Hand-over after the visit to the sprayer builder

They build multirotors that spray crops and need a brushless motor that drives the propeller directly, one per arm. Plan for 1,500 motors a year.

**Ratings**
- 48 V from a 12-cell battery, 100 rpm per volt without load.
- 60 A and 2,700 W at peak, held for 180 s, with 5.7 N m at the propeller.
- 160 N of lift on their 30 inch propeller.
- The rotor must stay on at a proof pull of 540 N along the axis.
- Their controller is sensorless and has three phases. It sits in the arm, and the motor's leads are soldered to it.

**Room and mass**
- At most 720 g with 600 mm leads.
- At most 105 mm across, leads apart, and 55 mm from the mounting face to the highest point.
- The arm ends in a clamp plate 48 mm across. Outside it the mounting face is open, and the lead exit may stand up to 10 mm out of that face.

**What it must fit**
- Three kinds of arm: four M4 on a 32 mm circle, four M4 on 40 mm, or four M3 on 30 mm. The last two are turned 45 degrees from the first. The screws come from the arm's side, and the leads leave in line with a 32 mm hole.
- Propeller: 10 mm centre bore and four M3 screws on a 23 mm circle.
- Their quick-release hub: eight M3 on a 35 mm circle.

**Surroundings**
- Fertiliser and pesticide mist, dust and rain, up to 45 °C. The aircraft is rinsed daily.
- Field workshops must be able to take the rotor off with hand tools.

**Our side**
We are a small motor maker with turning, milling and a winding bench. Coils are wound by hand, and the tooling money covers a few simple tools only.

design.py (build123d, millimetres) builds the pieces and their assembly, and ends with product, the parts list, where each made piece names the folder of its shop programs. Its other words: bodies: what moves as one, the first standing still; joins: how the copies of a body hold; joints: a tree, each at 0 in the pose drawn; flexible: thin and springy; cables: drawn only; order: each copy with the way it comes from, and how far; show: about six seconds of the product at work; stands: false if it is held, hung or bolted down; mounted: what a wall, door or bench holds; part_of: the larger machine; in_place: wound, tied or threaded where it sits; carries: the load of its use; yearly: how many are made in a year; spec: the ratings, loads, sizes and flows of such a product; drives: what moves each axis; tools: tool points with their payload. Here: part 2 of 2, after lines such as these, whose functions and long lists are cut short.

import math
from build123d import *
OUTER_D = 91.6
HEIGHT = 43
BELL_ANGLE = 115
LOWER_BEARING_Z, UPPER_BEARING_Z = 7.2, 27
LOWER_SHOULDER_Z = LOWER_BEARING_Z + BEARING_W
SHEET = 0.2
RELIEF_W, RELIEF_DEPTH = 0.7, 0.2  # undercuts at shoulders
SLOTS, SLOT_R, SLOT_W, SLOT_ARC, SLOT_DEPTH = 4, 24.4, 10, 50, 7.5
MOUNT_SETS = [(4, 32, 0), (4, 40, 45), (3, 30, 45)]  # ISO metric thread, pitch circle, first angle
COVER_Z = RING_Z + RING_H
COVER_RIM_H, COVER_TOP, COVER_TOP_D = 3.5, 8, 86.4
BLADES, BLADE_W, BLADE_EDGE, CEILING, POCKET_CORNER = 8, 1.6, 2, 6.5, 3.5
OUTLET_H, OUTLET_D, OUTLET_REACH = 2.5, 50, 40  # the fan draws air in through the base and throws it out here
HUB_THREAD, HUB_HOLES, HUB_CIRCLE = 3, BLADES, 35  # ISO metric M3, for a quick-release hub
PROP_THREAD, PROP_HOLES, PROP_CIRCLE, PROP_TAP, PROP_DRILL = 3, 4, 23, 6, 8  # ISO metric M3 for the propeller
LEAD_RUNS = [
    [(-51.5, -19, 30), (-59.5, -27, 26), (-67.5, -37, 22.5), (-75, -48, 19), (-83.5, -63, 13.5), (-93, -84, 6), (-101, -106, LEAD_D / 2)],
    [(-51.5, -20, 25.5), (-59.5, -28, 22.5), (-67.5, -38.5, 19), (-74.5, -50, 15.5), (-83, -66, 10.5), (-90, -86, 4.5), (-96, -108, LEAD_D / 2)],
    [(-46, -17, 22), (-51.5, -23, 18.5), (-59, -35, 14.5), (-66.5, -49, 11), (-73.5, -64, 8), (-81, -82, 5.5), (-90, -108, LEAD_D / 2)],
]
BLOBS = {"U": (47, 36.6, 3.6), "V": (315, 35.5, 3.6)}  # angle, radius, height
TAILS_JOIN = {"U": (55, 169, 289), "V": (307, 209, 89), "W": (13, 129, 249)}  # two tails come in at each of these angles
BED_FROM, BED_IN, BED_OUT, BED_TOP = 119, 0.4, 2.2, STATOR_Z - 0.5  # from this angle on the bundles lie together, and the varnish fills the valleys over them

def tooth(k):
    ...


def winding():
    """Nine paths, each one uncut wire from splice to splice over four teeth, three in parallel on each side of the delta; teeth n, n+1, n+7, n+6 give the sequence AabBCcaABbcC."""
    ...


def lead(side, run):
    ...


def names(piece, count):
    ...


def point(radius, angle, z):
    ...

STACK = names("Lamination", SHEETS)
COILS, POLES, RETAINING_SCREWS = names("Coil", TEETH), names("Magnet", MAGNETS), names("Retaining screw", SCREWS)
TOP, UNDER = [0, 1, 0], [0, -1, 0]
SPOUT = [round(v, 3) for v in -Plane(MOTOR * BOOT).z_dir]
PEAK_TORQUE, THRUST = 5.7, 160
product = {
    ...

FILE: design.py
    "joins": [
        *[[a, b, "glue"] for a, b in zip(STACK, STACK[1:])],
        *[[sheet, "Base-1", "glue"] for sheet in STACK[math.ceil(RELIEF_W / SHEET):] + STACK[:1]],  # all but those over the undercut
        *[["Core coat-1", sheet, "glue"] for sheet in (STACK[0], STACK[-1])],  # fused on
        # the impregnating varnish bonds each coil to its tooth, and the bundles to the coils and to each other
        *[[coil, "Core coat-1", "glue"] for coil in COILS],
        *[["Varnish-1", copy, "glue"] for copy in ("Bundle W-1", *(coil for k, coil in enumerate(COILS) if BED_FROM < tooth(k) < TAILS_JOIN["W"][-1]))],
        ["Bundle U-1", "Bundle V-1", "glue"], ["Bundle U-1", "Bundle W-1", "glue"],
        ["Splice sleeve-1", "Splice-1", "crimp"], ["Splice sleeve-2", "Splice-2", "crimp"], ["Middle sleeve-1", "Middle splice-1", "crimp"],
        ["Bundle U-1", "Splice-1", "solder"], ["Bundle V-1", "Splice-2", "solder"], ["Bundle W-1", "Middle splice-1", "solder"],
        ["Sealant U-1", "Coil-5", "glue"], ["Sealant V-1", "Coil-32", "glue"],
        *[[f"Sealant {phase}-1", f"Bundle {phase}-1", "glue"] for phase in BLOBS],
        ["Cap-1", "Base-1", "snap"], ["Wave washer-1", "Shaft-1", "snap"],
        ["Boot-1", "Base-1", "snap"],  # a grommet: its lip lies behind the flange, its foot in front
        ["Lead sleeve-1", "Boot-1", "press"],  # it only keeps the leads in a row
        # a pull on a lead ends in the potting, which bears on the flange
        *[["Potting-1", copy, "glue"] for copy in ("Base-1", "Boot-1", "Splice sleeve-1", "Splice sleeve-2", "Middle sleeve-1", "Bundle W-1", COILS[0], COILS[-1])],
        *[[ring, "Base-1", how] for ring in names("Bearing outer ring", 2) for how in ("press", "glue")],  # retaining compound for 175 C
        ["Shaft-1", "Cover-1", "press"], ["Rotor ring-1", "Cover-1", "press"],
        ["Rotor ring-1", "Cover-1", "glue"], ["Propeller pin-1", "Shaft-1", "glue"],  # retaining compound
        *[[screw, "Shaft-1", "glue"] for screw in RETAINING_SCREWS],  # medium threadlocker
        *[[magnet, seat, "glue"] for magnet in POLES for seat in ("Rotor ring-1", "Cover-1")],  # north and south in turn
    ],
    "joints": [{"name": "rotor", "type": "hinge", "on": "stator", "moves": "bell", "at": [0, (LOWER_SHOULDER_Z + UPPER_BEARING_Z) / 2, OUTER_D / 2], "axis": TOP}],
    # Torques at 30 A (an estimate of the lasting current) and at 60 A, with cold magnets, 5% less at 85 C; the speed is that without load.
    "drives": [{"joint": "rotor", "by": ["Coil-1", "Magnet-1"], "rated": 2.9, "peak": PEAK_TORQUE, "speed": 4800 * 6, "brake": False}],
    "tools": [{"on": "Cover-1", "at": [0, HEIGHT, OUTER_D / 2], "payload_kg": THRUST / 10}],  # the propeller's lift, which acts along the axis
    # Supply: one rail, a 12-cell battery of 48 V through the aircraft's sensorless 80 A controller, 60 A for 180 s.
    # The controller drives the winding by the three 14 AWG leads, whose tinned ends are soldered to it; it also limits the current, brakes and stops the motor.
    # Each lead feeds one bundle, a corner of the delta. There is no brake, encoder, sensor or board in the motor.
    "cables": [*[lead(side, run) for side, run in zip((1, 0, -1), LEAD_RUNS)], *winding()],
    "order": [
        {"group": "wound stator", "steps": [
            {"put": STACK[:1]},
            *[{"put": [sheet], "from": TOP, "travel": 2} for sheet in STACK[1:]],
            {"put": ["Core coat-1"], "in_place": "poured"},  # on the bonded stack, in a fluidised bed, and cured; the bore is masked
            {"put": COILS, "in_place": "wound"},
            {"put": ["Bundle U-1", "Bundle V-1", "Bundle W-1"], "in_place": "wound"},  # the tails are twisted and laid on the coil ends
            {"put": ["Splice-1", "Splice-2", "Middle splice-1"], "from": UNDER, "travel": 10},  # tails and leads are stripped and soldered here
            {"put": ["Splice sleeve-1", "Splice sleeve-2", "Middle sleeve-1"], "in_place": "threaded"},
            {"put": ["Varnish-1"], "in_place": "poured"},  # dipped with the bore plugged, baked, and tested at 500 V against the core
            {"put": ["Sealant U-1", "Sealant V-1"], "in_place": "poured"},
            {"put": ["Lead sleeve-1"], "from": SPOUT, "travel": 12},  # shrunk on in the open
            {"put": ["Boot-1"], "from": SPOUT, "travel": 20}]},  # drawn over leads and sleeves, which brings the outer leads into their bends
        # the finished bell is balanced with dabs of filled epoxy, which are not drawn
        {"group": "bell", "steps": [
            {"put": ["Cover-1"]},
            {"put": ["Shaft-1"], "from": TOP, "travel": 40},
            {"put": ["Propeller pin-1"], "from": TOP, "travel": 10},
            {"put": ["Rotor ring-1"], "from": UNDER, "travel": 30},
            {"put": POLES, "from": UNDER, "travel": 30},
            {"put": ["Wave washer-1"], "from": UNDER, "travel": 30}]},
        {"put": ["Base-1"]},
        {"put": ["@wound stator"], "from": TOP, "travel": 40},  # its leads go first through the open window, and draw the boot in after them
        {"put": ["Potting-1"], "in_place": "poured"},  # through the vent on each side
        {"put": ["Bearing outer ring-1", "Bearing inner ring-1"], "from": UNDER, "travel": 20},
        {"put": ["Bearing outer ring-2", "Bearing inner ring-2"], "from": TOP, "travel": 10},
        {"put": ["@bell"], "from": TOP, "travel": 35},  # in a guide, for the magnets pull hard
        {"put": ["Retainer-1"], "from": UNDER, "travel": 15},
        {"put": RETAINING_SCREWS, "from": UNDER, "travel": 20},
        {"put": ["Cap-1"], "from": UNDER, "travel": 10},
    ],
    "show": [{"move": {"rotor": 360}, "seconds": 2}, {"move": {"rotor": 1800}, "seconds": 4, "steady": True}],
    "carries": [{"on": ["Cover-1"], "newtons": THRUST, "way": TOP}],
    "spec": {"grams": 650,
             "size": [OUTER_D, None, OUTER_D], "volts": 48, "watts": 2700,
             "mates": [*(["Base-1", f"PCD {circle}"] for _, circle, _ in MOUNT_SETS), ["Cover-1", f"PCD {PROP_CIRCLE}"], ["Cover-1", f"PCD {HUB_CIRCLE}"]],
             "loads": [{"on": "Cover-1", "newtons": 540, "way": TOP, "at": [0, HEIGHT, OUTER_D / 2]}, {"joint": "rotor", "newton_metres": PEAK_TORQUE}],
             "flows": [{"of": "air", "in": point(SLOT_R, 180, 1), "out": point(COVER_TOP_D / 2, BELL_ANGLE, COVER_Z + CEILING - OUTLET_H / 2), "bore": 2}]},
}
